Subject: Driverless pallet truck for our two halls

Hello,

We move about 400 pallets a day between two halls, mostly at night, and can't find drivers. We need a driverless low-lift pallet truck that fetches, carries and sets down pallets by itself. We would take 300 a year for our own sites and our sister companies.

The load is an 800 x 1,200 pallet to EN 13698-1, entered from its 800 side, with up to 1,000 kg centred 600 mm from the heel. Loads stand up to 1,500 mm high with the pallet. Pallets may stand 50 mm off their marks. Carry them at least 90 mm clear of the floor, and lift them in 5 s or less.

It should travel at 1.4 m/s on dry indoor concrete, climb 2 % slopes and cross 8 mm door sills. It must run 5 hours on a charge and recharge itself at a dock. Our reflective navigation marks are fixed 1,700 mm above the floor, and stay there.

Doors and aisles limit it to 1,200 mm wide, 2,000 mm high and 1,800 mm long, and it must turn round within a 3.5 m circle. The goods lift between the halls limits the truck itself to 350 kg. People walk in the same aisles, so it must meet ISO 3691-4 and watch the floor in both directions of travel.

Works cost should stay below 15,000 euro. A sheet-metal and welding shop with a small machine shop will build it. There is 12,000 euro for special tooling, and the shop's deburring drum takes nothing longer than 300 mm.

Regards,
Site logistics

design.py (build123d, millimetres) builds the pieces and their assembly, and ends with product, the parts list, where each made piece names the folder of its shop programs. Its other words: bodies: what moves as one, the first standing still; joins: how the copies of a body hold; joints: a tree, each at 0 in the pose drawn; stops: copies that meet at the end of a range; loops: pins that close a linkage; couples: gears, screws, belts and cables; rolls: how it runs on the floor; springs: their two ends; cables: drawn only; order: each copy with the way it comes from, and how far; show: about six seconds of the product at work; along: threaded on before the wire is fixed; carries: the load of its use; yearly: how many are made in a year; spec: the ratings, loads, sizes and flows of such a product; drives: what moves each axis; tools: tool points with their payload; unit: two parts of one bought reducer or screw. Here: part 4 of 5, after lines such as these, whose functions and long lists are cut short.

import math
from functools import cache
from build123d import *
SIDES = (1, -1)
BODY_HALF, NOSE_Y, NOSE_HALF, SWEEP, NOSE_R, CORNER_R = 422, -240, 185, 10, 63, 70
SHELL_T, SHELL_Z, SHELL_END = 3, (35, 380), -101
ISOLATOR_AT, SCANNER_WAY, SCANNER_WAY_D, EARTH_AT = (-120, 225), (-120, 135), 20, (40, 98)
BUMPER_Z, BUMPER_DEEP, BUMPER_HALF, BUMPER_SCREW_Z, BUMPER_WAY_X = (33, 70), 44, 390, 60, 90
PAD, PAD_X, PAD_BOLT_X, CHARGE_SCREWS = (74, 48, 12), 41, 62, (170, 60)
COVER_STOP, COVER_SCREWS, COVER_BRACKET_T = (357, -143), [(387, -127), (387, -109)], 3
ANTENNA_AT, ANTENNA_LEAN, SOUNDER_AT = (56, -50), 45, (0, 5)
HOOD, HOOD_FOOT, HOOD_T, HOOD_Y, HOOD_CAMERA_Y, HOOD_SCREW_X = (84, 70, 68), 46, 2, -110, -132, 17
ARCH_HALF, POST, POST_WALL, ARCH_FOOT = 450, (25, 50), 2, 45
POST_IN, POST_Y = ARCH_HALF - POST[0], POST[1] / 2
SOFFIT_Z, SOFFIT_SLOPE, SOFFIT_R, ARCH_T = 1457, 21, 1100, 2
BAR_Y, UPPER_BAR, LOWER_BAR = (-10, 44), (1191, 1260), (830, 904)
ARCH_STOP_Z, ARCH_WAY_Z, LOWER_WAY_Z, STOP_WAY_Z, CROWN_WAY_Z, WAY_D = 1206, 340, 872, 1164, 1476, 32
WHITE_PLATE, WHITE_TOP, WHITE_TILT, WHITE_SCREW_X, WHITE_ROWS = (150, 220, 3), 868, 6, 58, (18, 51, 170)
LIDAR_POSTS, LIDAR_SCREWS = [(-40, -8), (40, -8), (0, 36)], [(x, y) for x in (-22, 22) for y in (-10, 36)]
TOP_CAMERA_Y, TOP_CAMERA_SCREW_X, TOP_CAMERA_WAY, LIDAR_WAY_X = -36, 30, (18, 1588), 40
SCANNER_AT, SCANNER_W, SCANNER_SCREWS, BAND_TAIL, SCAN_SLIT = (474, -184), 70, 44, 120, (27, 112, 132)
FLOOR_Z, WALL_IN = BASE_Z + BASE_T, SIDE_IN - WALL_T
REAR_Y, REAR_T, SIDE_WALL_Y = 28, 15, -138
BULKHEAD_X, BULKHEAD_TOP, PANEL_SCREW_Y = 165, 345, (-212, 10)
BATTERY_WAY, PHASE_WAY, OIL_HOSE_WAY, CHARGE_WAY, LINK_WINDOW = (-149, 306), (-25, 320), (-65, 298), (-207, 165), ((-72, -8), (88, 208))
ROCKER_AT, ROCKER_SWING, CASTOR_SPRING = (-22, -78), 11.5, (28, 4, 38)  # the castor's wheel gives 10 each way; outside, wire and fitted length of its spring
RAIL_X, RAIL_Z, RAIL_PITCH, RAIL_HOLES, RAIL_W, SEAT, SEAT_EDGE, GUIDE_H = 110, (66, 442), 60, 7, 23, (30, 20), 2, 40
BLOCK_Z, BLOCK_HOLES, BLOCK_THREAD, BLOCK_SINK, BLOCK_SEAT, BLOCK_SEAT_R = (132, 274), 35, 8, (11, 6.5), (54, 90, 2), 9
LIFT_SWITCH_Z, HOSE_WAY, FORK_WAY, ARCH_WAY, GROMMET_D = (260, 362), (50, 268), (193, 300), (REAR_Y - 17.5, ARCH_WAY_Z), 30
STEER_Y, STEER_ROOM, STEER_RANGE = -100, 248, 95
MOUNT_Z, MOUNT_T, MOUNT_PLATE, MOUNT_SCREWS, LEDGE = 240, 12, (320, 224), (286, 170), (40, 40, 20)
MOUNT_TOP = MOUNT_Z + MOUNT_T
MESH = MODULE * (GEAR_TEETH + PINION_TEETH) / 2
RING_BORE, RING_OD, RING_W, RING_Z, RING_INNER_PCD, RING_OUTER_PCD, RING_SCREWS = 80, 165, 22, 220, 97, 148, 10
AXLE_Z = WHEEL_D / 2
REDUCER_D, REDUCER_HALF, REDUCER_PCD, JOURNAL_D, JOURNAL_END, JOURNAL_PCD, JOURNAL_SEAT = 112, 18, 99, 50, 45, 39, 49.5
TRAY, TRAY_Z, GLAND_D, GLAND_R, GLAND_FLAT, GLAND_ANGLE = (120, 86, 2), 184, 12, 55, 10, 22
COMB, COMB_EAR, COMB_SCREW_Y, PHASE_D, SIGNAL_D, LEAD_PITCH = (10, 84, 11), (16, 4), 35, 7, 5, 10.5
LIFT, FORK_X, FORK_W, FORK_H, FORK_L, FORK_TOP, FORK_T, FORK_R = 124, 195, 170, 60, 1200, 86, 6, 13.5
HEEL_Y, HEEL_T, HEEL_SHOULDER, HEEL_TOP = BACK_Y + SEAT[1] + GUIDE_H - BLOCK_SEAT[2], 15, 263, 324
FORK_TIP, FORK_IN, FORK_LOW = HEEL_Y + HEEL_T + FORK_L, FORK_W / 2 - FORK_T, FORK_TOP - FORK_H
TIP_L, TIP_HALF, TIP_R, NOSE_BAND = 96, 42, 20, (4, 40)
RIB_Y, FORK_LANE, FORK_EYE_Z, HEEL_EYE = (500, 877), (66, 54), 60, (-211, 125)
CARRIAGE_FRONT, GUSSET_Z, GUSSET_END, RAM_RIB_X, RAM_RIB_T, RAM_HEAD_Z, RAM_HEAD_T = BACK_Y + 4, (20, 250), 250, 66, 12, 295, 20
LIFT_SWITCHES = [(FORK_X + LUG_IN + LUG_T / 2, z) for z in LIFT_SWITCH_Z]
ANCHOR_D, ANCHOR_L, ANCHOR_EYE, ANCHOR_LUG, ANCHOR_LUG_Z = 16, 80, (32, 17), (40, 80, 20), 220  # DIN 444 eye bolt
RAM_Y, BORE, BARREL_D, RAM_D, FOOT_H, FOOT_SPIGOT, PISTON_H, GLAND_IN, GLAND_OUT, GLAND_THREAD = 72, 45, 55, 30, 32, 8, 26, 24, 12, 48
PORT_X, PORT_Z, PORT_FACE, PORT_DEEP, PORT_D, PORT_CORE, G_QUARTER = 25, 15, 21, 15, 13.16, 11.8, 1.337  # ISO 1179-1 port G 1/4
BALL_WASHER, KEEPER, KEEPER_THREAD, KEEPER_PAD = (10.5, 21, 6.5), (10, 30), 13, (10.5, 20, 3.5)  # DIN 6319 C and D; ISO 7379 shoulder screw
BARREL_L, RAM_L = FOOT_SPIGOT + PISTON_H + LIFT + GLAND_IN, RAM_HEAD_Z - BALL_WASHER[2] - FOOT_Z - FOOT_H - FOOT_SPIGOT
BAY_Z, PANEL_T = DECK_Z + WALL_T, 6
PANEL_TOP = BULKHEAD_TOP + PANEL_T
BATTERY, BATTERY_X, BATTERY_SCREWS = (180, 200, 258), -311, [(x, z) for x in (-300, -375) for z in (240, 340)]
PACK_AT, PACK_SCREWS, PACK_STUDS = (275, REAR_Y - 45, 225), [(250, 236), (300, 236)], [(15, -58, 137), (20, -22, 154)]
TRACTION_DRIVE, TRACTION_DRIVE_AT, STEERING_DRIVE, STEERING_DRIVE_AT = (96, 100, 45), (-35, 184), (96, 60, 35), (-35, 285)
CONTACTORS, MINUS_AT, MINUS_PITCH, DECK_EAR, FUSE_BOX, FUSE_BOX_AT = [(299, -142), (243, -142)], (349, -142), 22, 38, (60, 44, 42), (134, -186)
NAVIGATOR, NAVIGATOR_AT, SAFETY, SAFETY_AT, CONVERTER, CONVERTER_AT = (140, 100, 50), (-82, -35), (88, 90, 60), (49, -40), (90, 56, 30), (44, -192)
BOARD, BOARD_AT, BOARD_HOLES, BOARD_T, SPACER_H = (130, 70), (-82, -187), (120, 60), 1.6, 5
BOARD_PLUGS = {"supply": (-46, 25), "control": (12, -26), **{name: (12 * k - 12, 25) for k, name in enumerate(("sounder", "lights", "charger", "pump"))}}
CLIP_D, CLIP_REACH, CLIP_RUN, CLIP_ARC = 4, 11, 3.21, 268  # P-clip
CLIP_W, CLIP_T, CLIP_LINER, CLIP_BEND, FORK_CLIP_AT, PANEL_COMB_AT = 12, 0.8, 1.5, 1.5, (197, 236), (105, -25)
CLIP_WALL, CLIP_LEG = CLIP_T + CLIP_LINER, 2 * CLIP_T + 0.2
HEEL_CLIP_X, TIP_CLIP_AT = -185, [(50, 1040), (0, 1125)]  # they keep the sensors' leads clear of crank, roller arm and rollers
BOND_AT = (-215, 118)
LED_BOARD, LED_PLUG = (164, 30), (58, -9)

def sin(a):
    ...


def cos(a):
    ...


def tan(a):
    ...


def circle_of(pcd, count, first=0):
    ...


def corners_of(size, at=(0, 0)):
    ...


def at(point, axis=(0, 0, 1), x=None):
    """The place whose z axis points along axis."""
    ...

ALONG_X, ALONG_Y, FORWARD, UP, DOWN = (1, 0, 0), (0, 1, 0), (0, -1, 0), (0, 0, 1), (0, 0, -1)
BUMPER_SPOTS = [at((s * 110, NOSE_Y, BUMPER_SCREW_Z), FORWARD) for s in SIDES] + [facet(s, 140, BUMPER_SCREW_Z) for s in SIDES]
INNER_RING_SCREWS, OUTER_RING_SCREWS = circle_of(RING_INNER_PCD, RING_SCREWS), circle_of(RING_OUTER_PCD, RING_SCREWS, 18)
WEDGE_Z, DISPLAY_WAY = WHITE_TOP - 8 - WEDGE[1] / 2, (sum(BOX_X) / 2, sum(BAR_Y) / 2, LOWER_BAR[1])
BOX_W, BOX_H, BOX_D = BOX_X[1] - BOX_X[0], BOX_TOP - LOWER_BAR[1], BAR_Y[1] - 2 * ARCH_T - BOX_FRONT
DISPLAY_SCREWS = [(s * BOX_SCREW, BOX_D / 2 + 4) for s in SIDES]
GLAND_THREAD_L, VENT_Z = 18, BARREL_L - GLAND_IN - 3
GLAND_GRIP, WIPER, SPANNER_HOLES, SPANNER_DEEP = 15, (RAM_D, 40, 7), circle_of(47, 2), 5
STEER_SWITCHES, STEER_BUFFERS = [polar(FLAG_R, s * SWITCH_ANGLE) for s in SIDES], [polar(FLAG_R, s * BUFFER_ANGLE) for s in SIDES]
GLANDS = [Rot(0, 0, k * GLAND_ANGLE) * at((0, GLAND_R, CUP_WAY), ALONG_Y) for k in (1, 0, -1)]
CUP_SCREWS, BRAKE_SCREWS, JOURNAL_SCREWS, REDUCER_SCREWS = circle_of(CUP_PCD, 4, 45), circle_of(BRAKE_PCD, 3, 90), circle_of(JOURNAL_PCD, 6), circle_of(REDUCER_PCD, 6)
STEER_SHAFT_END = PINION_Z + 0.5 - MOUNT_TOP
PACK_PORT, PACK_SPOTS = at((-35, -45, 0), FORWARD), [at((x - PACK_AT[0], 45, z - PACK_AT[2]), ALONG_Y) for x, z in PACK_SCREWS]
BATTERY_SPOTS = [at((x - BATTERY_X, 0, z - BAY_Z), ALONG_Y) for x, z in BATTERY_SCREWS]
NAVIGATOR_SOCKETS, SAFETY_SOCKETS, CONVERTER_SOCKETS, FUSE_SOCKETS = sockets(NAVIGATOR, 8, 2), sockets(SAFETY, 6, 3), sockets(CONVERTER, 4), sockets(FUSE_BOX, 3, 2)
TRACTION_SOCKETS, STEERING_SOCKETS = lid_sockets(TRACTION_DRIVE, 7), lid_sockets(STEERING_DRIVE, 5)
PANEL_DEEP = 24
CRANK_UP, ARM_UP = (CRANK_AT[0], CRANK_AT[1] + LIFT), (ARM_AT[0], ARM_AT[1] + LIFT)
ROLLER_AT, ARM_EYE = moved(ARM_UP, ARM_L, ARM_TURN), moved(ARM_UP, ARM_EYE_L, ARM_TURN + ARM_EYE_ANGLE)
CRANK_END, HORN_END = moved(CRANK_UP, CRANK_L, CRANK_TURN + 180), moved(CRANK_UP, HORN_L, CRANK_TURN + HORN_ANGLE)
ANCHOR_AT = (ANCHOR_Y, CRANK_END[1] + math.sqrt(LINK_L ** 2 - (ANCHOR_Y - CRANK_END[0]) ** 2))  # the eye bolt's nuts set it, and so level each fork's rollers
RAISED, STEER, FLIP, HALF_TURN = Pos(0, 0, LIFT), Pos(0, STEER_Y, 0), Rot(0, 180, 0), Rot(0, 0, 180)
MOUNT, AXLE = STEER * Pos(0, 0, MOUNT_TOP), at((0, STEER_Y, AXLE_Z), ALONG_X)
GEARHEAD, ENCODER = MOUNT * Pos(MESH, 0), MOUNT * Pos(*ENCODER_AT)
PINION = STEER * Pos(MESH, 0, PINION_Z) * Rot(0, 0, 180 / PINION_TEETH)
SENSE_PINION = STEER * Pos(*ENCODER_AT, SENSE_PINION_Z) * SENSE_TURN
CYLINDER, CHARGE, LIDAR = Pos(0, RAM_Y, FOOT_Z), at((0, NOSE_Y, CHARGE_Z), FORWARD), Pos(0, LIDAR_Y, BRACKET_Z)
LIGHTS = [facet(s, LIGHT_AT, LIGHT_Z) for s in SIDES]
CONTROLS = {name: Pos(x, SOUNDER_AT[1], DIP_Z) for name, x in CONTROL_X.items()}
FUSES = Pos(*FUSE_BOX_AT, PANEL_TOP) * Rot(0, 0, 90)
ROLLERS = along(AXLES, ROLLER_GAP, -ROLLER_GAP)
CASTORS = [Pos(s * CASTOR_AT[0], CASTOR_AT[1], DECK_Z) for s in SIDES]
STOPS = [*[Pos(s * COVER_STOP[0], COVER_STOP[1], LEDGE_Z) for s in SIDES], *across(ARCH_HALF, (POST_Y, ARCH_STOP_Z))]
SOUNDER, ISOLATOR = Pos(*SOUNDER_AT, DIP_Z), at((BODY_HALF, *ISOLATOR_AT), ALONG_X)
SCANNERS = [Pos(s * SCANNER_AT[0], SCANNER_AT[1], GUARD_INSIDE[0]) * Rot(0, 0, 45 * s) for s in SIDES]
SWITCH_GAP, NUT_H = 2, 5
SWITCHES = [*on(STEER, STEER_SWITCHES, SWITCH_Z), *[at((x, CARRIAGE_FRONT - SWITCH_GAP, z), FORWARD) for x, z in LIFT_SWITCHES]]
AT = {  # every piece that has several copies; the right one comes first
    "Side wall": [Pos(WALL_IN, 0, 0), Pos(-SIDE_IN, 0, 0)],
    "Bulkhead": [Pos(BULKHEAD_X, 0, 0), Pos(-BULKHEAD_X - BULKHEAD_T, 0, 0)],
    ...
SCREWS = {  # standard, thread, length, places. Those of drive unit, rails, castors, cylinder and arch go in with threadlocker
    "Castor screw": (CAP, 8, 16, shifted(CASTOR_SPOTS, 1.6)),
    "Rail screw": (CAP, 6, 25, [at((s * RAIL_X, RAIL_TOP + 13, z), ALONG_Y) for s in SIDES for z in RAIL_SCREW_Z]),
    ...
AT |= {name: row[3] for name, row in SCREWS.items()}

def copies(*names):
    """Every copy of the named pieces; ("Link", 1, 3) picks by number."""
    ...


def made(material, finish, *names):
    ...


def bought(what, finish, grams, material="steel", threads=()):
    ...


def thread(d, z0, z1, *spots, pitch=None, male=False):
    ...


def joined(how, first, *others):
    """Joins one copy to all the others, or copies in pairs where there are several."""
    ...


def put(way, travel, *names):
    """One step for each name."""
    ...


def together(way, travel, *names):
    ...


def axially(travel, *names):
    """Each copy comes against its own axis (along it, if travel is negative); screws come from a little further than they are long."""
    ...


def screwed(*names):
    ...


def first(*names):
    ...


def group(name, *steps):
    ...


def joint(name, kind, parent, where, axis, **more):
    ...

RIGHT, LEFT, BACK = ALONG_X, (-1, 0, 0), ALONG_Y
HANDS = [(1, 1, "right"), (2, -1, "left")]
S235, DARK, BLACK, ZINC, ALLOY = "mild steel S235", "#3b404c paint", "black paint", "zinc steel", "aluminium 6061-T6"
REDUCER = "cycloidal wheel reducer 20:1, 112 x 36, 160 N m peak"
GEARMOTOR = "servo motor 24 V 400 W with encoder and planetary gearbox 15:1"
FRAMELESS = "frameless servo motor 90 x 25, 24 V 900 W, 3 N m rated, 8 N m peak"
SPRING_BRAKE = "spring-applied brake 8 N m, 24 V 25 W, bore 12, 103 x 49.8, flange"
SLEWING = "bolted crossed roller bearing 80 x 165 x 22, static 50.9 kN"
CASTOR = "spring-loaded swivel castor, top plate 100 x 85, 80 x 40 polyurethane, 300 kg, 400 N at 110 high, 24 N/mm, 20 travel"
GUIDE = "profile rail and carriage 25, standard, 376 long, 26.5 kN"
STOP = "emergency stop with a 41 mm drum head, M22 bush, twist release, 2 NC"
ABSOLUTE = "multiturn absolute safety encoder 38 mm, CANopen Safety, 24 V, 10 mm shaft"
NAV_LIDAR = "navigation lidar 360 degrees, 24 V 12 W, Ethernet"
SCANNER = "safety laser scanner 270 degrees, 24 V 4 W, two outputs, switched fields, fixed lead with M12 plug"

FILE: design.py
TOP_CAMERA = "depth camera 24 V 4 W, Ethernet"
P_CLIP = f"P-clip {CLIP_D} mm, band {CLIP_W} wide, rubber-lined steel, M5"
PANEL_THREAD = {"pitch": 1.5, "male": True}
PANEL_BUSH = thread(22, 0, -16, **PANEL_THREAD)

PIECES = {
    **made(S235, DARK, "Base plate", "Rear wall", "Side wall", "Bulkhead", "Deck", "Link lug", "Drive ledge", "Rail seat", "Cover bracket", "Shell", "Post", "Side plate", "Crown face",
           "Crown strip", "Soffit strip", "Upper crossbar", "Lower crossbar", "Upper back plate", "Lower back plate", "Display box", "Lidar bracket", "Guard roof", "Guard floor", "Guard foot", "Guard band right", "Guard band left"),
    **made("structural steel S355", DARK, "Fork", "Nose band", "Fork rib", "Fork stiffener", "Heel plate", "Heel gusset", "Pivot lug", "Ram rib", "Ram head", "Bell crank", "Roller arm", "Pull rod", "Drive plate", "Steering stop"),
    **made("structural steel S355", BLACK, "Cylinder foot", "Cylinder barrel"),
    **made("structural steel S355", ZINC, "Link", "Pivot hub", "Motor cheek", "Brake cheek"),
    **made(S235, BLACK, "Camera hood"),
    **made(S235, ZINC, "Lead tray"),
    **made("steel C45", "steel", "Pivot pin", "Joint pin", "Roller axle", "Steering gear", "Steering pinion", "Motor shaft"),
    **made("steel C45", ZINC, "Wheel hub", "Hub cover"),
    **made("steel C45", "chrome", "Ram"),
    **made("phosphor bronze", "bronze", "Cylinder gland"),
    **made("acetal (POM)", "black plastic", "Lead clamp"),
    **made(ALLOY, "aluminium", "Motor cup", "Electrics panel", "Encoder pinion"),
    **made(ALLOY, "white paint", "White plate", "Lidar base", "Lidar plate"),
    **made("ABS", "white plastic", "Cover"),
    **made(ALLOY, "black anodised aluminium", "Plate wedge"),
    **made("acetal (POM)", "#2f9c74 plastic", "Charging insulator"),
    **made("copper", "copper", "Charging pad"),
    **made("acrylic", "#4d78ff plastic", "Light lens"),
    **made("FR4", "green plastic", "LED board", "Output board"),
    **{name: {"bought": f"{standard} M{d}x{length}"} for name, (standard, d, length, _) in SCREWS.items()},
    **{name: {"bought": standard} for name, standard in {
        "Castor washer": "ISO7089 M8", "Anchor nut": "ISO4035 M16", "Motor gland": "GLAND M12", "Earth nut": "ISO4032 M5",
        "Small clinch nut": "CLINCH M4", "Large clinch nut": "CLINCH M5", "Light stud": "STUD M3x18", "Light nut": "ISO4032 M3", "Antenna nut": "ISO4035 M8", "Roller bearing inner": "BEARING 6204", "Roller bearing outer": "BEARING 6204",
        "Motor bearing inner": "BEARING 6002", "Motor bearing outer": "BEARING 6002", "Tail bearing inner": "BEARING 6001", "Tail bearing outer": "BEARING 6001"}.items()},
    "Castor plate": bought(CASTOR, ZINC, 480), "Castor fork": bought(CASTOR, ZINC, 620), "Castor rocker": bought(CASTOR, ZINC, 300), "Castor wheel": bought(CASTOR, "#b5451f plastic", 450),
    "Castor spring": bought(CASTOR, "steel", 52, "spring steel"),
    "Guide rail": bought(GUIDE, "steel", 1210),
    "Guide block": bought(GUIDE, "steel", 510, threads=thread(6, GUIDE_H, GUIDE_H - BLOCK_THREAD, *corners_of((BLOCK_HOLES, BLOCK_HOLES)))),
    "Pivot bush": bought("flanged composite bush 20 x 23 x 21.5, flange 30", "bronze", 19),
    "Eye bush": bought("wrapped composite bush 16 x 18 x 20", "bronze", 8),
    "Large circlip": {**bought("shaft circlip DIN 471 20 x 1.2, groove 19 x 1.3", "blackened steel", 1.3, "spring steel"), "flexible": True},
    "Small circlip": {**bought("shaft circlip DIN 471 16 x 1, groove 15.2 x 1.1", "blackened steel", 0.7, "spring steel"), "flexible": True},
    "Anchor bolt": bought("eye bolt DIN 444 LB M16 x 80, 8.8", ZINC, 185, threads=thread(ANCHOR_D, ANCHOR_EYE[0] / 2, ANCHOR_L, male=True)),
    "Load roller": bought("pallet truck roller 74 x 60, polyurethane on steel, 47 bearing seats", "#b5451f plastic", 720),
    "Fork sensor": bought("diffuse light sensor M18 x 1, 24 V, PNP", "nickel", 45, "brass", thread(18, 0, 50, pitch=1, male=True)),
    "Heel sensor": bought("short diffuse light sensor M18 x 1, 24 V, PNP", "nickel", 30, "brass", thread(18, 0, 30, pitch=1, male=True)),
    "Fork sensor nut": bought("sensor nut M18 x 1, hexagon 24, 4 thick", "nickel", 8, "brass", thread(18, 0, 4, pitch=1)),
    "End switch": bought("inductive switch M12 x 1, 4 mm, 24 V, PNP", "nickel", 25, "brass", thread(12, 0, 40, pitch=1, male=True)),
    "End switch nut": bought("thin panel nut M12x1, hexagon 17, 4 thick, brass", "nickel", 4, "brass", thread(12, 0, 4, pitch=1)),
    "Wiper": bought("rod wiper 30 x 40 x 7", "black rubber", 4, "rubber NBR"),
    "Piston seal": bought("hydraulic piston U-seal 45 x 35 x 7, polyurethane", "#2a56b0 rubber", 5, "TPU"),
    "Guide ring": {**bought("split piston guide ring 45 x 42 x 5.5, bronze-filled PTFE", "#6b4a2b plastic", 3.5, "PTFE"), "flexible": True},
    "Ball washer": bought("spherical washer with conical seat DIN 6319 C and D for M10, 21 x 6.5, hardened", "blackened steel", 12),
    "Keeper screw": bought("shoulder screw 10 x 30, M8, ISO 7379, 12.9", "blackened steel", 32.7, "alloy steel 12.9", thread(8, -2.8, -KEEPER_THREAD, male=True)),
    "Keeper pad": bought("rubber washer 10.5 x 20, 4 thick when free", "black rubber", 1.1, "rubber NBR"),
    "Power pack": bought("hydraulic power pack 24 V 800 W, 3 l/min, 0.4 l tank, with starter solenoid and check, relief (90 bar) and flow-regulated lowering valves", "#26282b paint", 6500,
                         threads=[*thread(8, 0, -16, *PACK_SPOTS), *thread(PORT_D, 0, -13, PACK_PORT, pitch=G_QUARTER)]),
    "Oil elbow": bought("adjustable hydraulic elbow G 1/4 with O-ring, for a DN6 hose", ZINC, 70, threads=thread(PORT_D, 0, -9, pitch=G_QUARTER, male=True)),
    "Slewing outer ring": bought(SLEWING, "steel", 1400),
    "Slewing inner ring": bought(SLEWING, "steel", 1200, threads=thread(5, 0, RING_W, *INNER_RING_SCREWS)),
    "Steering gearhead": bought(GEARMOTOR, "aluminium", 1200, "aluminium"), "Steering motor": bought(GEARMOTOR, BLACK, 1400, "aluminium"),
    "Steering shaft": bought(GEARMOTOR, "steel", 110, threads=thread(5, STEER_SHAFT_END, STEER_SHAFT_END + 13)),
    "Pinion washer": bought("large or penny washer M5, 20 x 1.2, zinc steel", ZINC, 2.7),
    "Steering encoder": bought(ABSOLUTE, BLACK, 170, "aluminium"), "Encoder shaft": bought(ABSOLUTE, "steel", 35),
    "Tyre": bought("press-on polyurethane tyre 180 x 65 on a steel band, 140 bore", "#b5451f plastic", 1500),
    "Reducer ring": bought(REDUCER, "steel", 1050), "Reducer cam": bought(REDUCER, "steel", 170), "Reducer disc": bought(REDUCER, "steel", 380),
    "Reducer carrier": bought(REDUCER, "steel", 1050, threads=[t for s in SIDES for t in thread(5, s * JOURNAL_END, s * (JOURNAL_END - 12), *JOURNAL_SCREWS)]),
    "Hub bearing inner": bought("ball bearing 6910, 50 x 72 x 12", "steel", 60), "Hub bearing outer": bought("ball bearing 6910, 50 x 72 x 12", "steel", 75),
    "Preload washer": bought("wave washer for a 28 bearing housing, 3 free, 60 N at 1.5", "blackened steel", 0.6, "spring steel"),
    "Hub seal": bought("rotary shaft seal 50 x 65 x 8, type A, nbr", "black rubber", 15, "rubber NBR"),
    "Input seal": bought("rotary shaft seal 20 x 26 x 4, single lip, for grease, nbr", "black rubber", 1.8, "rubber NBR"),
    "Drive key": bought("parallel key DIN6885 A 5 x 5 x 20, steel C45", "steel", 3.7), "Brake key": bought("parallel key DIN6885 A 4 x 4 x 16, steel C45", "steel", 1.9),
    "Traction stator": bought(FRAMELESS, "copper", 900), "Traction rotor": bought(FRAMELESS, "steel", 400),
    "Traction encoder": bought("on-axis magnetic safety encoder 36 mm, two channels, 17 bit, 5 V, with its shaft magnet", "black plastic", 30, "PBT"),
    "Brake body": bought(SPRING_BRAKE, "#26282b paint", 1750), "Brake disc": bought(SPRING_BRAKE, "steel", 130),
    "Battery": bought("lithium iron phosphate battery 25.6 V 80 Ah, with a 125 A terminal fuse, protection board, thermistors and CAN", "#2b4a78 paint", 19000, threads=thread(8, 0, -14, *BATTERY_SPOTS)),
    "Traction drive": bought("servo drive 24 V 50 A, 120 A peak, CAN, safe torque off, precharge", BLACK, 650, "aluminium"),
    "Steering drive": bought("servo drive 24 V 20 A, 60 A peak, CAN, safe torque off, precharge", BLACK, 320, "aluminium"),
    "Contactor": bought("DC contactor 150 A with mirror contact, coil 24 V 6 W", "black plastic", 380, "PBT"),
    "Minus bar": bought("busbar 150 A, three M8 studs", "black plastic", 130, "PBT"),
    "Fuse box": bought("covered fuse box 32 V with fuses of 15, 30 and 30 A", "black plastic", 110, "PBT"),
    "Isolator": bought("battery isolator switch 150 A, M22 bush", "#26282b plastic", 140, "PA6", thread(22, -SHELL_T, 10, **PANEL_THREAD)),
    "Navigation controller": bought("vehicle navigation controller 24 V 25 W, with Ethernet switch, CAN, IMU and radio", "#3c4046 paint", 900, "aluminium"),
    "Safety controller": bought("safety controller PL e, 24 V 8 W, 24 inputs, 2 encoder inputs, 8 outputs, 2 tested two-pole 2 A outputs with fast de-excitation", "#e0b400 plastic", 450, "PC"),
    "Converter": bought("isolated DC converter 18-36 V to 24 V 240 W, with input fuse", "aluminium", 300, "aluminium"),
    "Pad washer": bought("large or penny washer ISO7093 M6, 18 x 1.6, brass", "brass", 3, "brass"),
    "Pad sleeve": bought("round spacer M6 x 8, bore 6.4, outside 12, brass", "brass", 5.5, "brass"),
    "Post washer": bought("spring lock washer M10, DIN 7980, square section, 10.2 x 16 x 2.5", ZINC, 2.3),
    "Fork lead clip": bought(P_CLIP, ZINC, 3.9, ZINC), "Fork clip liner": {**bought(P_CLIP, "black rubber", 0.5, "rubber"), "flexible": True},
    "Small grommet": bought("push-in rubber grommet for a 12 hole", "black rubber", 0.5, "rubber EPDM"),
    "Rib grommet": bought("push-in rubber grommet for a 12 hole, 6 long", "black rubber", 0.7, "rubber EPDM"),
    **{name: bought("push-in rubber grommet for a 20 hole", "black rubber", 0.9, "rubber EPDM") for name in ("Display grommet", "Scanner grommet")},
    "Large grommet": bought("push-in rubber grommet for a 30 hole, 12 long", "black rubber", 3, "rubber EPDM"),
    "Board spacer": bought("round spacer M3 x 5, bore 3.2, outside 6, nylon", "white plastic", 0.1, "PA6"),
    "Bumper": bought("safety edge bumper 780 x 37, two channels, on an aluminium carrier", "#1c1d20 rubber", 1100, "rubber EPDM", thread(6, 0, 12, *BUMPER_SPOTS)),
    "Stop button": bought(STOP, "#c9c9c4 plastic", 35, "PA6", PANEL_BUSH), "Stop button head": bought(STOP, "#d8352a plastic", 20, "PA6"),
    "Panel nut": bought("panel ring nut M22 x 1.5", "black plastic", 2, "PA6", thread(22, 0, NUT_H, pitch=1.5)),
    "Sounder": bought("panel sounder 22 mm, 24 V 0.5 W", "black plastic", 20, "PA6", PANEL_BUSH),
    "Key switch": bought("flush key switch 22 mm, automatic - manual - brake release, two channels", "black plastic", 35, "PA6", PANEL_BUSH),
    "Reset button": bought("flush push button 22 mm, 1 NO, 24 V", "black plastic", 20, "PA6", PANEL_BUSH),
    "Pendant socket": bought("panel socket 22 mm, 8 pins, for a hand control", "black plastic", 20, "PA6", PANEL_BUSH),
    "Service socket": bought("touch-proof panel socket 22 mm, 2 pins, 30 A, for a service charger", "black plastic", 25, "PA6", PANEL_BUSH),
    "Antenna": bought("hinged Wi-Fi antenna with M8 foot and lead", "black plastic", 30, "ABS", thread(8, 0, -12, male=True)),
    "Hood camera": bought("obstacle camera 24 V 4 W, Ethernet", BLACK, 180, "aluminium", thread(4, 0, 8, *circle_of(2 * HOOD_SCREW_X, 2))),
    "Touch panel": bought("7 inch touch panel 24 V 8 W, Ethernet", "black plastic", 650, "ABS", thread(4, BOX_H - ARCH_T, BOX_H - ARCH_T - 8, *DISPLAY_SCREWS)),
    "Pallet camera": bought("pallet-finding depth camera 24 V 5 W, Ethernet", BLACK, 220, "aluminium", thread(4, 0, -6, *circle_of(2 * WHITE_SCREW_X, 2))),
    "Top camera": bought(TOP_CAMERA, "white paint", 110, "aluminium", thread(4, 0, 9, *circle_of(2 * TOP_CAMERA_SCREW_X, 2))), "Top camera glass": bought(TOP_CAMERA, "black plastic", 1, "glass"),
    "Lidar spacer": bought("round spacer M6 x 25, bore 6.4, outside 12, aluminium", "aluminium", 5, "aluminium"),
    "Lidar foot": bought(NAV_LIDAR, "#45c4b0 paint", 450, "aluminium", thread(5, 0, 10, *LIDAR_SCREWS)), "Lidar housing": bought(NAV_LIDAR, "#3a3d42 paint", 420, "aluminium"),
    "Lidar head": bought(NAV_LIDAR, "#b3222a plastic", 150, "PC"), "Lidar cap": bought(NAV_LIDAR, "black plastic", 40, "PC"),
    "Scanner body": bought(SCANNER, "#2a7fc4 paint", 260, "aluminium", thread(4, 0, 8, *corners_of((SCANNER_SCREWS, SCANNER_SCREWS)))), "Scanner hood": bought(SCANNER, "black plastic", 90, "PC"),
}
PIECES["Rear wall"]["threads"] = thread(12, 0, REAR_T, *[at((x, 0, z), ALONG_Y) for x, z in LIFT_SWITCHES], pitch=1)
PIECES["Heel plate"]["threads"] = thread(18, 0, HEEL_T, at((HEEL_EYE[0], 0, HEEL_EYE[1]), ALONG_Y), pitch=1)
PIECES["Nose band"]["threads"] = thread(18, 0, NOSE_BAND[0], at((0, FORK_TIP, FORK_EYE_Z), FORWARD), pitch=1)
PIECES["Drive plate"]["threads"] = thread(12, 0, MOUNT_T, *STEER_SWITCHES, pitch=1)
PIECES["Motor cup"]["threads"] = thread(GLAND_D, 0, -10, *GLANDS, pitch=1.5)
PIECES["Cylinder barrel"]["threads"] = thread(GLAND_THREAD, BARREL_L, BARREL_L - GLAND_THREAD_L, pitch=1.5)
PIECES["Cylinder gland"]["threads"] = thread(GLAND_THREAD, -GLAND_GRIP, -4, pitch=1.5, male=True)

BODIES = {
    "frame": [],
    "steering": copies("Steering gear", "Slewing inner ring", "Inner ring screw", "Flag screw", "Cheek screw", "Motor cheek", "Brake cheek", "Journal screw", "Reducer carrier", "Hub bearing inner", "Motor cup",
                       "Cup screw", "Traction stator", "Traction encoder", "Traction encoder screw", "Motor bearing outer", "Tail bearing outer", "Preload washer", "Brake body", "Brake screw",
                       "Input seal", "Motor gland", "Lead tray", ("Lead clamp", 1, 2), ("Clamp screw", 1, 2, 3, 4)),
    "steering pinion": copies("Steering shaft", "Steering pinion", ("Drive key", 2), "Pinion washer", "Pinion screw"),
    "encoder pinion": copies("Encoder shaft", "Encoder pinion", "Set screw"),
    "wheel": copies("Wheel hub", "Hub cover", "Tyre", "Reducer ring", "Hub screw", "Hub bearing outer", "Hub seal"),
    "rotor": copies("Motor shaft", "Traction rotor", "Reducer cam", ("Drive key", 1), "Brake key", "Brake disc", "Motor bearing inner", "Tail bearing inner"),
    "forks": copies("Heel plate", "Fork", "Nose band", "Fork rib", "Fork stiffener", "Heel gusset", "Pivot lug", "Ram rib", "Ram head", "Guide block", "Block screw", "Ram", "Piston seal", "Guide ring",
                    ("Ball washer", 2), ("Keeper screw", 2), ("Keeper pad", 2), "Fork sensor", "Heel sensor", "Fork sensor nut", "Rib grommet", "Fork lead clip", "Fork clip liner", "Clip screw",
                    "Tip clip screw", "Pivot pin", ("Large circlip", 1, 2, 3, 4)),
    **{f"disc {k}": copies(("Reducer disc", k)) for k, _, _ in HANDS},
    **{f"stop {k}": copies(("Stop button head", k)) for k in range(1, len(STOPS) + 1)},
}
JOINTS = [
    joint("steering", "hinge", "frame", MOUNT.position, UP, range=[-STEER_RANGE, STEER_RANGE]),
    joint("steering pinion", "hinge", "frame", PINION.position, UP),
    joint("encoder pinion", "hinge", "frame", SENSE_PINION.position, UP),
    joint("traction", "hinge", "steering", AXLE.position, ALONG_X, moves="wheel"),
    joint("rotor", "hinge", "steering", AXLE.position, ALONG_X),
    *[joint(f"disc {k}", "hinge", "rotor", p.position, ALONG_X) for k, p in enumerate(AT["Reducer disc"], 1)],
    joint("lift", "slide", "frame", (0, RAM_Y, RAM_HEAD_Z), UP, moves="forks", range=[-LIFT, 0]),
    *[joint(f"stop {k}", "slide", "frame", p.position, -Plane(p).z_dir, range=[0, 5]) for k, p in enumerate(STOPS, 1)],
]

JOINS = [
    *joined("weld", "Base plate", "Rear wall", "Bulkhead", "Side wall"), *joined("weld", "Rear wall", "Bulkhead", "Side wall", "Deck", "Link lug", "Rail seat"),
    *joined("weld", "Side wall", "Deck"), *joined("weld", "Bulkhead", "Deck", "Link lug", "Drive ledge"),
    *joined("weld", "Heel plate", "Fork", "Heel gusset", "Ram rib", "Ram head"), *joined("weld", "Fork", "Nose band", "Fork rib", "Fork stiffener"), *joined("weld", "Ram head", "Ram rib"),
    *joined("weld", ("Fork", 1, 1, 2, 2), "Heel gusset", "Pivot lug"), *joined("weld", ("Fork stiffener", 1, 3, 2, 4), "Heel gusset", "Pivot lug"),
    *joined("weld", "Drive plate", "Steering stop"), *joined("weld", "Cylinder foot", "Cylinder barrel"),
    *joined("weld", "Post", "Side plate", ("Crown face", 1, 1, 2, 2), ("Crown strip", 1, 1), ("Soffit strip", 1, 1)), *joined("weld", "Crown strip", "Crown face"), *joined("weld", "Soffit strip", "Crown face"),
    *joined("weld", "Side plate", *[(f"{bar} {part}", 1, 1) for bar in ("Upper", "Lower") for part in ("crossbar", "back plate")]),
    *joined("weld", "Upper crossbar", "Upper back plate"), *joined("weld", "Lower crossbar", "Lower back plate", "Display box"), *joined("weld", ("Crown face", 1), "Lidar bracket"),
    *joined("weld", "Guard foot", "Guard roof", "Guard floor"), *joined("weld", "Guard band right", ("Guard roof", 1), ("Guard floor", 1)), *joined("weld", "Guard band left", ("Guard roof", 2), ("Guard floor", 2)),
    *joined("press", ("Pivot hub", 1, 1, 2, 2, 3, 3, 4, 4), "Pivot bush"), *joined("press", "Bell crank", ("Pivot hub", 1, 2), ("Eye bush", 1, 2, 3, 4)),
    *joined("press", "Roller arm", ("Pivot hub", 3, 4), ("Eye bush", 5, 6), "Roller axle"), *joined("press", "Load roller", "Roller bearing outer"),
    *joined("press", "Wheel hub", "Tyre", ("Hub bearing outer", 2), ("Hub seal", 2)), *joined("press", "Hub cover", ("Hub bearing outer", 1), ("Hub seal", 1)), *joined("press", "Motor cheek", "Input seal"),
    *joined("press", "Motor shaft", "Motor bearing inner", "Tail bearing inner"), *joined("press", "Motor cup", "Motor bearing outer"), *joined("press", "Cylinder gland", "Wiper"), *joined("press", "Shell", "Light stud"),
    *joined("snap", "Pivot pin", ("Large circlip", 1, 2, 3, 4)), *joined("snap", "Joint pin", "Small circlip"),
    *joined("snap", ("Roller axle", 1, 1, 2, 2), ("Large circlip", 5, 6, 7, 8)), *joined("snap", "Ram", "Guide ring"),
    *joined("press", ("Heel gusset", 1, 4), ("Pivot pin", 1, 2)), *joined("press", ("Pivot lug", 1, 4), ("Pivot pin", 3, 4)),
    *joined("press", ("Link", 1, 4), ("Joint pin", 1, 2, 3, 4)), *joined("press", ("Pull rod", 1, 4), ("Joint pin", 5, 6, 7, 8)),
    *joined("press", "Shell", "Scanner grommet"), *joined("press", ("Crown face", 1), ("Small grommet", 1)), *joined("press", "Lower crossbar", "Display grommet"),
    *joined("press", "Cover", ("Small grommet", 2)), *joined("press", "Fork rib", "Rib grommet"),
    *joined("press", "Rear wall", ("Large grommet", 1, 2)), *joined("press", ("Side wall", 1), ("Large grommet", 3)), *joined("press", ("Bulkhead", 1, 1, 1, 1, 2), ("Large grommet", 4, 5, 6, 7, 8)),
    *joined("press", "Shell", ("Small clinch nut", 1, 2, 3, 4)), *joined("press", "Lower crossbar", ("Small clinch nut", 5, 6)), *joined("press", ("Cover bracket", 1, 1, 2, 2), "Large clinch nut"),
    *joined("press", "Ram", "Piston seal"),  # it is stretched over the piston into its groove
    *joined("glue", "Motor cup", "Traction stator"), *joined("glue", "Motor shaft", "Traction rotor"),
]
LOOPS, WHEELS = [], [["traction", "Tyre-1"]]
for k, s, hand in HANDS:
    crank, link, rod, arm, castor, rocker = [f"{hand} {part}" for part in ("crank", "link", "rod", "arm", "castor", "rocker")]
    BODIES |= {
        crank: copies(("Pivot hub", k), ("Pivot bush", 2 * k - 1, 2 * k), ("Bell crank", k), ("Eye bush", k, k + 2)),
        link: copies(("Link", k, k + 2), ("Joint pin", k, k + 2), ("Small circlip", k, k + 2)),
        rod: copies(("Pull rod", k, k + 2), ("Joint pin", k + 4, k + 6), ("Small circlip", k + 4, k + 6)),
        arm: copies(("Pivot hub", k + 2), ("Pivot bush", 2 * k + 3, 2 * k + 4), ("Roller arm", k), ("Eye bush", k + 4), ("Roller axle", k), ("Large circlip", 2 * k + 3, 2 * k + 4),
                    ("Roller bearing inner", 2 * k - 1, 2 * k, 2 * k + 3, 2 * k + 4)),
        castor: copies(("Castor fork", k), ("Castor spring", k)), rocker: copies(("Castor rocker", k)), f"{castor} wheel": copies(("Castor wheel", k)),
        **{f"roller {n}": copies(("Load roller", n), ("Roller bearing outer", n, n + 4)) for n in (2 * k - 1, 2 * k)}}
    JOINTS += [
        joint(crank, "hinge", "forks", (s * FORK_X, *CRANK_UP), ALONG_X), joint(link, "hinge", crank, (s * FORK_X, *CRANK_END), ALONG_X),
        joint(rod, "hinge", crank, (s * FORK_X, *HORN_END), ALONG_X), joint(arm, "hinge", "forks", (s * FORK_X, *ARM_UP), ALONG_X),
        joint(castor, "hinge", "frame", CASTORS[k - 1].position, UP),
        joint(rocker, "hinge", castor, (CASTORS[k - 1] * Pos(0, *ROCKER_AT)).position, ALONG_X, range=[-ROCKER_SWING, ROCKER_SWING]),
        joint(f"{castor} wheel", "hinge", rocker, AT["Castor wheel"][k - 1].position, ALONG_X),
        *[joint(f"roller {n}", "hinge", arm, ROLLERS[n - 1].position, ALONG_X) for n in (2 * k - 1, 2 * k)]]
    LOOPS += [{"between": [link, "frame"], "at": [s * FORK_X, *ANCHOR_AT], "axis": ALONG_X}, {"between": [rod, arm], "at": [s * FORK_X, *ARM_EYE], "axis": ALONG_X}]
    WHEELS += [[f"{castor} wheel", f"Castor wheel-{k}"], *[[f"roller {n}", f"Load roller-{n}"] for n in (2 * k - 1, 2 * k)]]


def linkage(k, s, hand):
    """One fork's crank, pull bars and roller arm, pinned together on the bench."""
    out, rollers = (s, 0, 0), (2 * k - 1, 2 * k)
    return [
        *[step for n in rollers for step in group(f"roller {n}", first(("Load roller", n)), *[
            together(Plane(ROLLERS[n - 1]).z_dir * way, 20, ("Roller bearing inner", m), ("Roller bearing outer", m)) for m, way in ((n, -1), (n + 4, 1))])],
        *group(f"{hand} arm", first(("Roller arm", k)), put(out, 45, ("Pivot hub", k + 2)), axially(25, ("Pivot bush", 2 * k + 3, 2 * k + 4), ("Eye bush", k + 4)), put(out, 90, ("Roller axle", k)),
               *[put(Plane(ROLLERS[n - 1]).z_dir, 70, f"@roller {n}") for n in rollers], axially(6, ("Large circlip", 2 * k + 3, 2 * k + 4))),
        *group(f"{hand} crank", first(("Bell crank", k)), put(out, 45, ("Pivot hub", k)), axially(25, ("Pivot bush", 2 * k - 1, 2 * k), ("Eye bush", k, k + 2))),
        *group(f"{hand} linkage", first(("Pull rod", k + 2)), put(RIGHT, 70, f"@{hand} crank", f"@{hand} arm"), put(RIGHT, 70, ("Pull rod", k)),
               axially(45, ("Joint pin", k + 4, k + 6)), axially(6, ("Small circlip", k + 4, k + 6))),
        *group(f"{hand} anchor", first(("Anchor bolt", k)), put(UP, 65, ("Anchor nut", k)))]


def hidden_nut(k, s):
    """The post's stop button is fastened from inside the crossbar."""
    return [{"put": copies(("Panel nut", k + 2)), "path": [[-60 * s, 0, 0], [0, 0, -120]]}]


ORDER = [step for some in (
    first("Base plate"), put(UP, 400, "Rear wall", "Bulkhead", "Side wall"), put(FORWARD, 280, "Deck", "Link lug"), put(UP, 180, "Drive ledge"), put(BACK, 80, "Rail seat"),
    screwed("Bonding screw"), axially(280, "Large grommet"), axially(280, ("End switch", 3, 4), ("End switch nut", 3, 4)),
    *[together(DOWN, 120, *[(f"Castor {part}", k) for part in ("plate", "fork", "rocker", "spring", "wheel")]) for k, _, _ in HANDS], axially(5, "Castor washer"), screwed("Castor screw"),
    put(BACK, 60, "Guide rail"), screwed("Rail screw"), put(UP, 280, ("Guide block", 1, 2), ("Guide block", 3, 4)),
    group("ram", first("Ram"), put(DOWN, 20, "Piston seal"), put(UP, 180, "Guide ring")),
    group("cylinder", first("Cylinder foot"), put(UP, 20, "Cylinder barrel"), put(UP, 80, "@ram"), put(UP, 200, "Cylinder gland", "Wiper"), axially(15, ("Oil elbow", 1))),
    put(UP, 20, ("Ball washer", 1)), put(BACK, 80, "@cylinder"), axially(45, ("Keeper pad", 1), ("Keeper screw", 1)), put(UP, 20, ("Ball washer", 2)),
    *[linkage(*hand) for hand in HANDS],
    [{"put": [f"@{hand} anchor"], "path": [[0, 0, -60], [0, -45, 0], [0, 0, 320]]} for _, _, hand in HANDS], put(UP, 160, ("Anchor nut", 3, 4)),
    group("fork frame", first("Heel plate"), put(DOWN, 80, "Fork", "Nose band", "Fork rib", "Pivot lug", "Fork stiffener"), put(FORWARD, 160, "Heel gusset", "Ram rib", "Ram head"), axially(-60, "Fork sensor"), put(BACK, 40, "Heel sensor"),
          [{"put": copies(("Rib grommet", k, k + 2)), "path": [[0, -10, 0], [-s * FORK_LANE[0], 0, 0], [0, 0, -FORK_H]]} for k, s, _ in HANDS],
          *[together(Plane(clip).z_dir, 70, ("Fork lead clip", k), ("Fork clip liner", k)) for k, clip in enumerate(AT["Fork lead clip"], 1)], screwed("Clip screw", "Tip clip screw"), axially(60, "Fork sensor nut"),
          put(DOWN, 140, "@right linkage", "@left linkage"), axially(135, "Pivot pin"), axially(6, ("Large circlip", 1, 2, 3, 4))),
    put(BACK, 260, "@fork frame"), screwed("Block screw"), axially(45, ("Keeper pad", 2), ("Keeper screw", 2)),
    [{"put": copies("Link"), "path": [[0, -40, 0], [0, 0, 320]]}], axially(44, ("Joint pin", 1, 2, 3, 4)), axially(20, ("Small circlip", 1, 2, 3, 4)),
    group("rotor", first("Motor shaft"), put(RIGHT, 70, "Traction rotor"), axially(8, ("Drive key", 1))),
    group("motor cup", first("Motor cup"), together(LEFT, 60, "Motor bearing inner", "Motor bearing outer"), put(LEFT, 50, "Traction stator"), axially(12, "Motor gland")),
    group("gear", first("Steering gear"), screwed("Flag screw")),
    group("gear motor", first("Steering gearhead", "Steering motor", "Steering shaft"), axially(8, ("Drive key", 2)), put(DOWN, 30, "Steering pinion", "Pinion washer"), screwed("Pinion screw")),
    group("encoder", first("Steering encoder", "Encoder shaft"), put(DOWN, 30, "Encoder pinion"), screwed("Set screw")),
    group("hub cover", first("Hub cover"), together(LEFT, 30, ("Hub bearing inner", 1), ("Hub bearing outer", 1))),  # pressed by its outer ring; the inner ring later slides on to the fixed axle
    group("motor cheek", first("Motor cheek"), put(LEFT, 15, "Input seal")),
    group("wheel unit", first("Wheel hub"), put(RIGHT, 80, "Tyre"), together(RIGHT, 80, ("Hub bearing inner", 2), ("Hub bearing outer", 2)), together(RIGHT, 90, "Reducer ring", "Reducer carrier", "Reducer cam", "Reducer disc"),
          put(RIGHT, 30, "@hub cover"), screwed("Hub screw"), axially(15, "Hub seal"), together(LEFT, 12, "Tail bearing inner", "Tail bearing outer"),
          put(RIGHT, 10, "@motor cheek"), put(LEFT, 10, "Preload washer", "Brake cheek"), screwed("Journal screw"), put(RIGHT, 150, "@rotor"), put(RIGHT, 75, "@motor cup"), screwed("Cup screw"), put(RIGHT, 20, "Traction encoder"),
          screwed("Traction encoder screw"), put(BACK, 10, "Brake key"), together(LEFT, 40, "Brake body", "Brake disc"), screwed("Brake screw"),
          put(UP, 20, "Lead tray", ("Lead clamp", 1, 2)), screwed(("Clamp screw", 1, 2, 3, 4))),
    group("drive unit", first("Drive plate"), put(UP, 35, "Steering stop"),
          together(DOWN, 25, "Slewing outer ring", "Slewing inner ring"), screwed("Outer ring screw"), put(DOWN, 20, "@gear"), screwed("Inner ring screw"),
          put(UP, 70, "@gear motor", "@encoder"), screwed("Gearhead screw", "Steering encoder screw"), axially(35, ("End switch", 1, 2), ("End switch nut", 1, 2)),
          put(DOWN, 30, "@wheel unit"), screwed("Cheek screw")),
    put(UP, 460, "@drive unit"), screwed("Mount screw"),
    [{"put": copies(name), "path": [[-5, 0, 0], [0, 0, 320]]} for name in ("Traction drive", "Steering drive")], screwed("Drive screw"), put(UP, 280, "Contactor", "Minus bar"), screwed("Deck screw"),
    group("pack", first("Power pack"), axially(15, ("Oil elbow", 2))), [{"put": ["@pack"], "path": [[0, -32, 0], [0, 0, 280]]}], screwed(("Wall screw", 5, 6)),
    group("panel", first("Electrics panel"), put(DOWN, 20, ("Lead clamp", 3)), screwed(("Clamp screw", 5, 6))),
    put(UP, 130, "@panel"), screwed("Panel screw"), put(UP, 100, "Navigation controller", "Safety controller", "Converter", "Fuse box", ("Board spacer", 1, 2, 3, 4), "Output board"), screwed("Unit screw", "Board screw"),
    group("shell", first("Shell"), axially(6, ("Small clinch nut", 1, 2, 3, 4)), axially(-20, "Light stud"), axially(-18, "Light lens"), axially(15, ("Board spacer", 5, 6, 7, 8)), axially(-10, "LED board"), axially(6, "Light nut"),
          put(FORWARD, 20, "Charging insulator", "Charging pad", "Bumper"), put(BACK, 20, "Pad sleeve"), axially(6, "Pad washer", "Scanner grommet"), screwed("Insulator screw", "Pad bolt", "Bumper screw", "Earth screw"), put(BACK, 12, "Earth nut"),
          put(LEFT, 35, "Isolator"), axially(30, ("Panel nut", 6))),
    put(FORWARD, 200, "@shell"), screwed("Shell screw"), put(UP, 280, "Battery"), screwed(("Wall screw", 1, 2, 3, 4)),
    *[group(f"{hand} bracket", first(("Cover bracket", k)), axially(6, ("Large clinch nut", 2 * k - 1, 2 * k))) + put(UP, 20, f"@{hand} bracket") for k, _, hand in HANDS], screwed("Bracket screw"),
    group("cover", first("Cover"), *[together(UP, 45, ("Stop button", k), ("Stop button head", k)) for k, _, _ in HANDS], put(UP, 30, "Sounder", *CONTROLS, "Antenna", "Camera hood"), put(FORWARD, 60, "Hood camera"),
          axially(45, ("Panel nut", 1, 2, 5, 7, 8, 9, 10), "Antenna nut", ("Small grommet", 2)), screwed("Hood screw")),
    put(UP, 100, "@cover"), screwed("Cover screw"),
    group("lidar", first("Lidar plate"), together(UP, 20, "Lidar foot", "Lidar housing", "Lidar head", "Lidar cap"), screwed("Lidar screw")),
    group("arch", first("Lower crossbar"), axially(60, ("Small clinch nut", 5, 6)), put(RIGHT, 20, ("Side plate", 1), ("Post", 1)), put(LEFT, 20, ("Side plate", 2), ("Post", 2)), put(FORWARD, 160, "Upper crossbar", "Soffit strip", "Display box"),
          put(BACK, 20, "Upper back plate", "Lower back plate"), put(UP, 200, "Crown face", "Crown strip"), put(FORWARD, 30, "Lidar bracket"),
          *[together((s, 0, 0), 45, ("Stop button", k + 2), ("Stop button head", k + 2)) + hidden_nut(k, s) for k, s, _ in HANDS],
          [{"put": copies("Display grommet"), "path": [[0, 0, 6], [0, 60, 0]]}], axially(150, ("Small grommet", 1)), put(BACK, 60, "Touch panel"), screwed("Display screw"), put(FORWARD, 20, "Plate wedge"), screwed("Wedge screw"), put(FORWARD, 20, "White plate"),
          put(BACK, 30, "Pallet camera"), screwed("Plate screw"), put(UP, 70, "Lidar base"), together(UP, 50, "Top camera", "Top camera glass"), screwed("Top camera screw"),
          put(UP, 60, "Lidar spacer", "@lidar"), screwed("Lidar post screw")),
    put(UP, 700, "@arch"), axially(30, "Post washer", "Arch bolt", "Post bolt"),
    *[group(f"{hand} guard", first(("Guard floor", k)), put(UP, 20, ("Guard foot", k), f"Guard band {hand}", ("Guard roof", k)), together((-s * cos(28), sin(28), 0), 140, ("Scanner body", k), ("Scanner hood", k)),
            screwed(("Scanner screw", *range(4 * k - 3, 4 * k + 1)))) + put((s, 0, 0), 60, f"@{hand} guard") for k, s, hand in HANDS], axially(40, "Guard bolt"),
) for step in some]


# ---------------------------------------------------------------- cables
_ = None  # in a route: this coordinate stays as it was


def cable(d, *route, finish="black rubber"):
    """A route lists corner points, and the name of each body to which the points after it are tied. Corners are rounded to over three diameters."""
    runs, last = [("frame", [])], None
    for item in route:
        if isinstance(item, str):
            runs.append((item, []))
        else:
            last = Vector([last_v if v is None else v for v, last_v in zip(item, last or item)])
            runs[-1][1].append(last)
    through = []
    for body, points in [run for run in runs if run[1]]:
        ways = [(b - a).normalized() for a, b in zip(points, points[1:])]
        bends = [(p + w * (s * 3.2 * d * tan(a.get_angle(b) / 2)), w) for p, a, b in zip(points[1:], ways, ways[1:]) for s, w in ((-1, a), (1, b))]
        through += [[body, [round(v, 2) for v in p], [round(v, 4) for v in w]] for p, w in ((points[0], ways[0]), *bends, (points[-1], ways[-1]))]
    return {"d": d, "finish": finish, "through": through}


def spot(place, *offset):
    return tuple((place * Pos(*offset)).position)


def ducted(socket, lane):
    """From a controller's socket up into its lane under the cover's roof."""
    return [socket, (_, -101 - 6 * (lane % 5), _), (_, _, 456 + 5.5 * (lane // 5))]


def studs(at_, z, *offsets):
    return [(at_[0] + x, at_[1] + y, BAY_Z + z) for x, y in offsets]


def plugs(place, some):
    return [spot(place * p, 0, 0, -3) for p in some]


NAV, SAFE = plugs(Pos(*NAVIGATOR_AT, PANEL_TOP), NAVIGATOR_SOCKETS), plugs(Pos(*SAFETY_AT, PANEL_TOP), SAFETY_SOCKETS)
SUPPLY, FUSE = plugs(Pos(*CONVERTER_AT, PANEL_TOP) * HALF_TURN, CONVERTER_SOCKETS), plugs(FUSES, FUSE_SOCKETS)
TRACTION_PLUG, STEERING_PLUG = plugs(at((WALL_IN, *TRACTION_DRIVE_AT), LEFT), TRACTION_SOCKETS), plugs(at((WALL_IN, *STEERING_DRIVE_AT), LEFT), STEERING_SOCKETS)
MINUS_FRONT, MINUS_MID, MINUS_REAR = studs(MINUS_AT, 38, *[(0, k * MINUS_PITCH) for k in (-1, 0, 1)])
(MAIN_IN, MAIN_OUT), (CHARGE_IN, CHARGE_OUT) = [studs(where, 80, (0, -15), (0, 15)) for where in CONTACTORS]
MAIN_COIL, CHARGE_COIL = [(x, y - 20, BAY_Z + 30) for x, y in CONTACTORS]
PUMP_PLUS, PUMP_MINUS = [spot(Pos(*PACK_AT), *stud) for stud in PACK_STUDS]
ISOLATOR_IN, ISOLATOR_OUT = [(BODY_HALF - 45, ISOLATOR_AT[0] + y, ISOLATOR_AT[1]) for y in (8, -8)]
SOCKET_X, SOCKET_Y, SOCKET_Z = BATTERY_X + BATTERY[0] / 2, REAR_Y - BATTERY[1] + 34, BATTERY_WAY[1]
PLUG = {name: (BOARD_AT[0] + x, BOARD_AT[1] + y, PANEL_TOP + SPACER_H + BOARD_T + 10) for name, (x, y) in BOARD_PLUGS.items()}
KEY, RESET, PENDANT, SERVICE = [spot(place, 0, 0, -PANEL_DEEP) for place in CONTROLS.values()]
POST_X, TRAY_TOP, RED, ORANGE = POST_IN + POST[0] / 2, TRAY_Z + TRAY[2], {"finish": "red rubber"}, {"finish": "orange rubber"}


def up_the_post(socket, lane, y, z):
    """From a controller through the right wall into the post, up to the height z."""
    return [*ducted(socket, lane), (275, _, _), (352, 16, 425), (_, _, ARCH_WAY_Z + 3 * (lane % 3 - 1)), (POST_X + 3, 19, _), (_, _, ARCH_WAY_Z + 50), (POST_X, y, ARCH_WAY_Z + 150), (_, _, z)]


def to_the_forks(socket, lane, x, y, top):
    """From a controller out through the rear wall, in a hanging loop that takes up the lift, and up the heel plate."""
    return [*ducted(socket, lane), (x, _, _), (_, -5, 400), (_, _, FORK_WAY[1]), (_, 58, _), (_, _, FORK_WAY[1] - 15), "forks", (_, y, 340), (_, _, top)]


def steering_loop(y):
    """From the panel's clamp down through the slewing ring; it takes up the steering's twist."""
    return [(10, STEER_Y + y, 335), (-50, _, _), (_, _, 287), (0, _, _), (_, _, 262), "steering", (_, _, 216)]


def phase(k):
    """One core of 10 mm2 from the drive over the pack, through the panel's clamp, round a loop that takes up the steering's twist, over the tray and into its gland."""
    y, gland = 2 * LEAD_PITCH * k, AT["Motor gland"][k + 1]
    rise = (TRAY_TOP + PHASE_D / 2 - AXLE_Z) / cos(k * GLAND_ANGLE) - GLAND_R
    return cable(PHASE_D, TRACTION_PLUG[5 + k], (338, _, _), (_, _, 390), (222, _, _), (_, PHASE_WAY[0] + 8 * k, PHASE_WAY[1]), (150, _, _), (122, PANEL_COMB_AT[1] + y, BULKHEAD_TOP - PHASE_D / 2), (85, _, _),
                 *steering_loop(y), (_, _, TRAY_TOP + PHASE_D / 2), (62, _, _), spot(gland, 0, 0, rise), spot(gland, 0, 0, -8), **ORANGE)


def wheel_lead(socket, side):
    """From the safety controller down through the panel and back through its clamp, round the loop between the phases, and on to the tray."""
    y = side * LEAD_PITCH
    return [socket, (_, -127 + 3 * side, _), (_, _, 307 - 3 * side), (_, PANEL_COMB_AT[1] + y, _), (127, _, _), (_, _, BULKHEAD_TOP - SIGNAL_D / 2), (85, _, _), *steering_loop(y), (_, _, TRAY_TOP + SIGNAL_D / 2)]


def to_the_tip(side):
    """From the last rib round the pivot pin, through both clips under the fork's top, and on between the rollers."""
    (lug_x, lug_y), (gap_x, gap_y) = [(side * (FORK_X + x), y) for x, y in TIP_CLIP_AT]
    return [(_, 910, _), (_, 960, 170), (lug_x, 1000, _), (_, lug_y - CLIP_W, FORK_TOP - FORK_T + LIFT - CLIP_D / 2 - CLIP_WALL), (_, lug_y + CLIP_W, _), (gap_x, gap_y - CLIP_W, _), (_, 1212, _), (_, 1240, FORK_EYE_Z + LIFT)]


# Rails. 25.6 V from the battery's own 125 A terminal fuse through the isolator; the main contactor passes it to the traction drive (50 A, 120 peak), the pump (45 A, only at a standstill) and, through a
# 30 A fuse, the steering drive (20 A, 60 peak). Ahead of the contactor lie the converter (15 A fuse), the charging contactor of the pads (60 A) and the service socket (30 A fuse), which revives a flat battery.
# Leads of 8 and 9 are 16 and 25 mm2; thinner ones lie behind the fuse box. All minus leads meet on the minus bar, apart from the frame. 24 V, 10 A from the converter feeds the controls and every sensor.
# Stop circuit. Four buttons, two scanners and the bumper go on two channels to the safety controller, which also reads both axes' encoders, limits the speed (creep with the forks first) and switches the fields.
# It feeds brake (1 A) and lowering valve (1 A) itself, on both poles, tests these outputs and de-excites the coils fast. A scanner stops the truck by torque off (two channels a drive) and brake; a button or the
# bumper also drops the main contactor, whose mirror contact is read back, until the reset button is pressed. The drives precharge from their 24 V before it closes. The key selects the pendant, or releases the brake.
# Outputs. The output board switches the pump starter (1.5 A), charging contactor (0.25 A), both lights and the sounder.
# Signals. The traction encoder's signal goes on from the safety controller to its drive; drives and battery are on CAN; lidar, cameras and touch panel on Ethernet; switches and fork sensors on the navigator's inputs.
# Battery-side leads and the traction motor's phases are single cores; every other cable holds all the cores of its device. Lugs, plugs and the ties along the looms aren't drawn
CABLES = [
    cable(9, (SOCKET_X + 14, BATTERY_WAY[0] + 5.5, SOCKET_Z), (290, _, _), (340, ISOLATOR_IN[1], 290), (_, _, ISOLATOR_AT[1]), ISOLATOR_IN, **RED),  # battery plus
    cable(9, (SOCKET_X + 14, BATTERY_WAY[0] - 5.5, SOCKET_Z), (260, _, _), (*MINUS_FRONT[:2], 275), MINUS_FRONT),  # battery minus
    cable(9, ISOLATOR_OUT, (345, _, _), MAIN_IN, **RED),
    cable(8, MAIN_OUT, (325, -108, 204), (332, *TRACTION_PLUG[0][1:]), TRACTION_PLUG[0], **RED),
    cable(8, MINUS_REAR, (_, -100, 168), (330, TRACTION_PLUG[1][1], 170), (_, _, TRACTION_PLUG[1][2]), TRACTION_PLUG[1]),
    cable(8, MAIN_OUT, (_, _, 395), (*PUMP_PLUS[:2], _), PUMP_PLUS, **RED),
    cable(8, MINUS_MID, (_, _, 185), (365, -146, 215), (_, _, 330), (320, -100, 425), (*PUMP_MINUS[:2], _), PUMP_MINUS),
    cable(8, spot(CHARGE, PAD_BOLT_X + 5, 0, -11), (110, _, _), (145, CHARGE_WAY[0] + 5, 161), (215, _, _), (CHARGE_IN[0], -184, 212), CHARGE_IN, **RED),  # charging
    cable(8, CHARGE_OUT, (271, -142, 212), MAIN_IN, **RED),
    cable(8, spot(CHARGE, 5 - PAD_BOLT_X, 0, -11), (-30, _, _), (20, _, 174), (110, _, _), (145, CHARGE_WAY[0] - 4, 169), (230, _, _), (320, -195, _), MINUS_FRONT),
    cable(8, FUSE[1], (215, _, _), (MAIN_IN[0], -178, 260), MAIN_IN, **RED), cable(8, FUSE[2], (200, _, _), (250, -125, 350), (275, _, 260), MAIN_OUT, **RED),  # to the fuse box
    cable(6, FUSE[5], (225, _, _), (315, -148, 372), (350, -95, 365), (_, STEERING_PLUG[1][1], 345), (_, _, STEERING_PLUG[1][2]), STEERING_PLUG[1], **RED),
    cable(6, MINUS_REAR, (_, -90, 185), (353, -92, 250), (350, STEERING_PLUG[2][1], 262), (_, _, STEERING_PLUG[2][2]), STEERING_PLUG[2]),
    cable(6, FUSE[3], (178, _, _), (_, _, 420), (SUPPLY[0][0], -146, _), (_, _, SUPPLY[0][2]), SUPPLY[0], **RED),  # converter plus
    cable(6, SUPPLY[1], (_, -142, _), (_, _, 432), (215, -150, _), (315, -182, 330), (325, _, 250), (_, -150, 200), MINUS_MID),  # converter minus
    cable(6, FUSE[4], (190, _, _), (_, -150, 396), (_, SERVICE[1], _), (125, _, SERVICE[2] - 3), (SERVICE[0] + 5, _, _), (SERVICE[0], _, SERVICE[2]), **RED),
    cable(6, SERVICE, (110, -8, 428), (200, -40, _), (250, -140, _), (335, -180, 370), (_, _, 245), (_, -150, 200), MINUS_MID),
    cable(4, (EARTH_AT[0], NOSE_Y + 12, EARTH_AT[1]), (_, -226, 112), (130, _, _), (145, *BOND_AT), (BULKHEAD_X - 5, _, _), finish="green rubber"),  # bonds the shell to the frame
    cable(4, SUPPLY[2], (_, -140, _), (SAFE[1][0], -110, SAFE[1][2]), SAFE[1]), cable(4, SUPPLY[3], (_, -135, _), (NAV[7][0], -112, NAV[7][2]), NAV[7]),
    cable(4, SUPPLY[3], (_, -150, _), (_, _, 400), (*PLUG["supply"][:2], _), PLUG["supply"]),
    cable(5, NAV[6], (_, -104, _), (SAFE[0][0], _, SAFE[0][2]), SAFE[0]), cable(5, NAV[5], (_, -110, _), (_, -120, 410), (*PLUG["control"][:2], _), PLUG["control"]),
    cable(5, *ducted(SAFE[17], 0), (290, _, _), (355, STEERING_PLUG[4][1], 420), (_, _, STEERING_PLUG[4][2]), STEERING_PLUG[4]),  # 24 V, CAN and torque off
    cable(5, STEERING_PLUG[4], (354, _, _), (348, *TRACTION_PLUG[2][1:]), TRACTION_PLUG[2]),
    cable(5, *ducted(SAFE[11], 17), (280, _, _), (327, TRACTION_PLUG[3][1], 420), (_, _, 280), (340, _, TRACTION_PLUG[3][2]), TRACTION_PLUG[3]),  # the encoder's signal
    cable(4, NAV[0], (_, -110, _), (-196, _, _), (_, SOCKET_Y, SOCKET_Z + 36), (SOCKET_X + 10, _, _)),  # battery CAN
    cable(4, *ducted(SAFE[16], 1), (205, _, _), (_, -190, 400), (272, _, 320), (_, _, 200), (MAIN_COIL[0], -182, MAIN_COIL[2]), MAIN_COIL),
    cable(4, PLUG["charger"], (_, _, 440), (195, -198, _), (CHARGE_COIL[0], -196, 320), (_, -188, CHARGE_COIL[2]), CHARGE_COIL),
    cable(4, PLUG["pump"], (_, _, 445), (220, -145, _), (278, -112, 400), (290, _, 320), (_, PACK_AT[1] - 69, _)),
    cable(4, *ducted(SAFE[10], 18), (240, _, _), (270, -112, 400), (_, _, 260), (297, -120, PACK_AT[2]), (_, PACK_AT[1] - 87, _)),  # lowering valve
    *[cable(3, PLUG["lights"], (_, _, 402 + 6 * k), spot(light, LED_PLUG[0], 50, -32), spot(light, *LED_PLUG, -32), spot(light, *LED_PLUG, -19)) for (k, s, hand), light in zip(HANDS, LIGHTS)],
    cable(3, PLUG["sounder"], (_, _, 420), (*SOUNDER_AT, _), spot(SOUNDER, 0, 0, -PANEL_DEEP)),
    cable(3, SAFE[12], (_, -96, _), (_, _, 426), (*RESET[:2], _), RESET), cable(3, RESET, (_, _, 420), (*KEY[:2], _), KEY), cable(3, SAFE[13], (_, -96, _), (_, _, 426), (*PENDANT[:2], _), PENDANT),
    *[phase(k) for k in (-1, 0, 1)],
    cable(SIGNAL_D, *wheel_lead(SAFE[3], 1), (117, _, _), (_, STEER_Y, 150), (_, _, AXLE_Z + 18)),
    cable(SIGNAL_D, *wheel_lead(SAFE[2], -1), (-88, _, _), (_, STEER_Y, 160), (_, _, AXLE_Z + 51.5)),  # brake
    cable(9, STEERING_PLUG[0], (338, _, _), (_, _, MOUNT_TOP + 161), (250, STEER_Y - 11, _), (MESH + 42, _, _), **ORANGE),
    cable(5, STEERING_PLUG[3], (354, _, _), (_, _, MOUNT_TOP + 161), (250, STEER_Y + 11, _), (MESH + 42, _, _)),
    cable(4, SAFE[4], (_, -127, _), (_, _, 332), (*spot(ENCODER)[:2], _), (_, _, MOUNT_TOP + 48)),
    cable(3, NAV[3], (_, -105, _), (-70, -135, _), (_, _, 318), (-75, -20, _), spot(SWITCHES[0], 0, 0, 70), spot(SWITCHES[0], 0, 0, 46)),
    cable(3, NAV[4], (_, -135, _), (_, _, 320), spot(SWITCHES[1], 0, 0, 90), spot(SWITCHES[1], 0, 0, 46)),
    *[cable(3, *ducted(NAV[2], 2 + k), (switch.position.X, _, _), (_, 5 * k - 42, 425), (_, _, switch.position.Z), spot(switch, 0, 0, 46)) for k, switch in enumerate(SWITCHES[2:])],
    cable(4, SAFE[5], (_, -108, _), (70, -136, _), (_, _, 333), (BUMPER_WAY_X, -218, _), (_, _, BUMPER_SCREW_Z), (_, NOSE_Y, _)),
    *[cable(4, *ducted(SAFE[5 + k], 3 + k), (s * 290, _, _), (_, COVER_STOP[1], 383), (s * COVER_STOP[0], _, _), spot(STOPS[k - 1], 0, 0, -40)) for k, s, hand in HANDS],
    *[cable(4, *ducted(SAFE[7 + k], 5 + k), (s * 200, _, _), (_, -186, 400), (s * 385, -184, 325), (_, _, SCANNER_WAY[1]), (s * 405, -168, _), (_, SCANNER_WAY[0], _), (s * 440, _, _), spot(SCANNERS[k - 1], 0, 62, 30),
            spot(SCANNERS[k - 1], 0, 39, 30)) for k, s, hand in HANDS],
    *[cable(4, *up_the_post(SAFE[13 + k], 7 + k, POST_Y + 4 * s, STOP_WAY_Z), (375, _, _), (_, POST_Y, ARCH_STOP_Z), spot(STOPS[k + 1], 0, 0, -40)) for k, s, hand in HANDS],
    cable(5, *up_the_post(NAV[8], 10, 14, LOWER_WAY_Z + 4), (*DISPLAY_WAY[:2], _), (_, _, LOWER_BAR[1] + 14)),
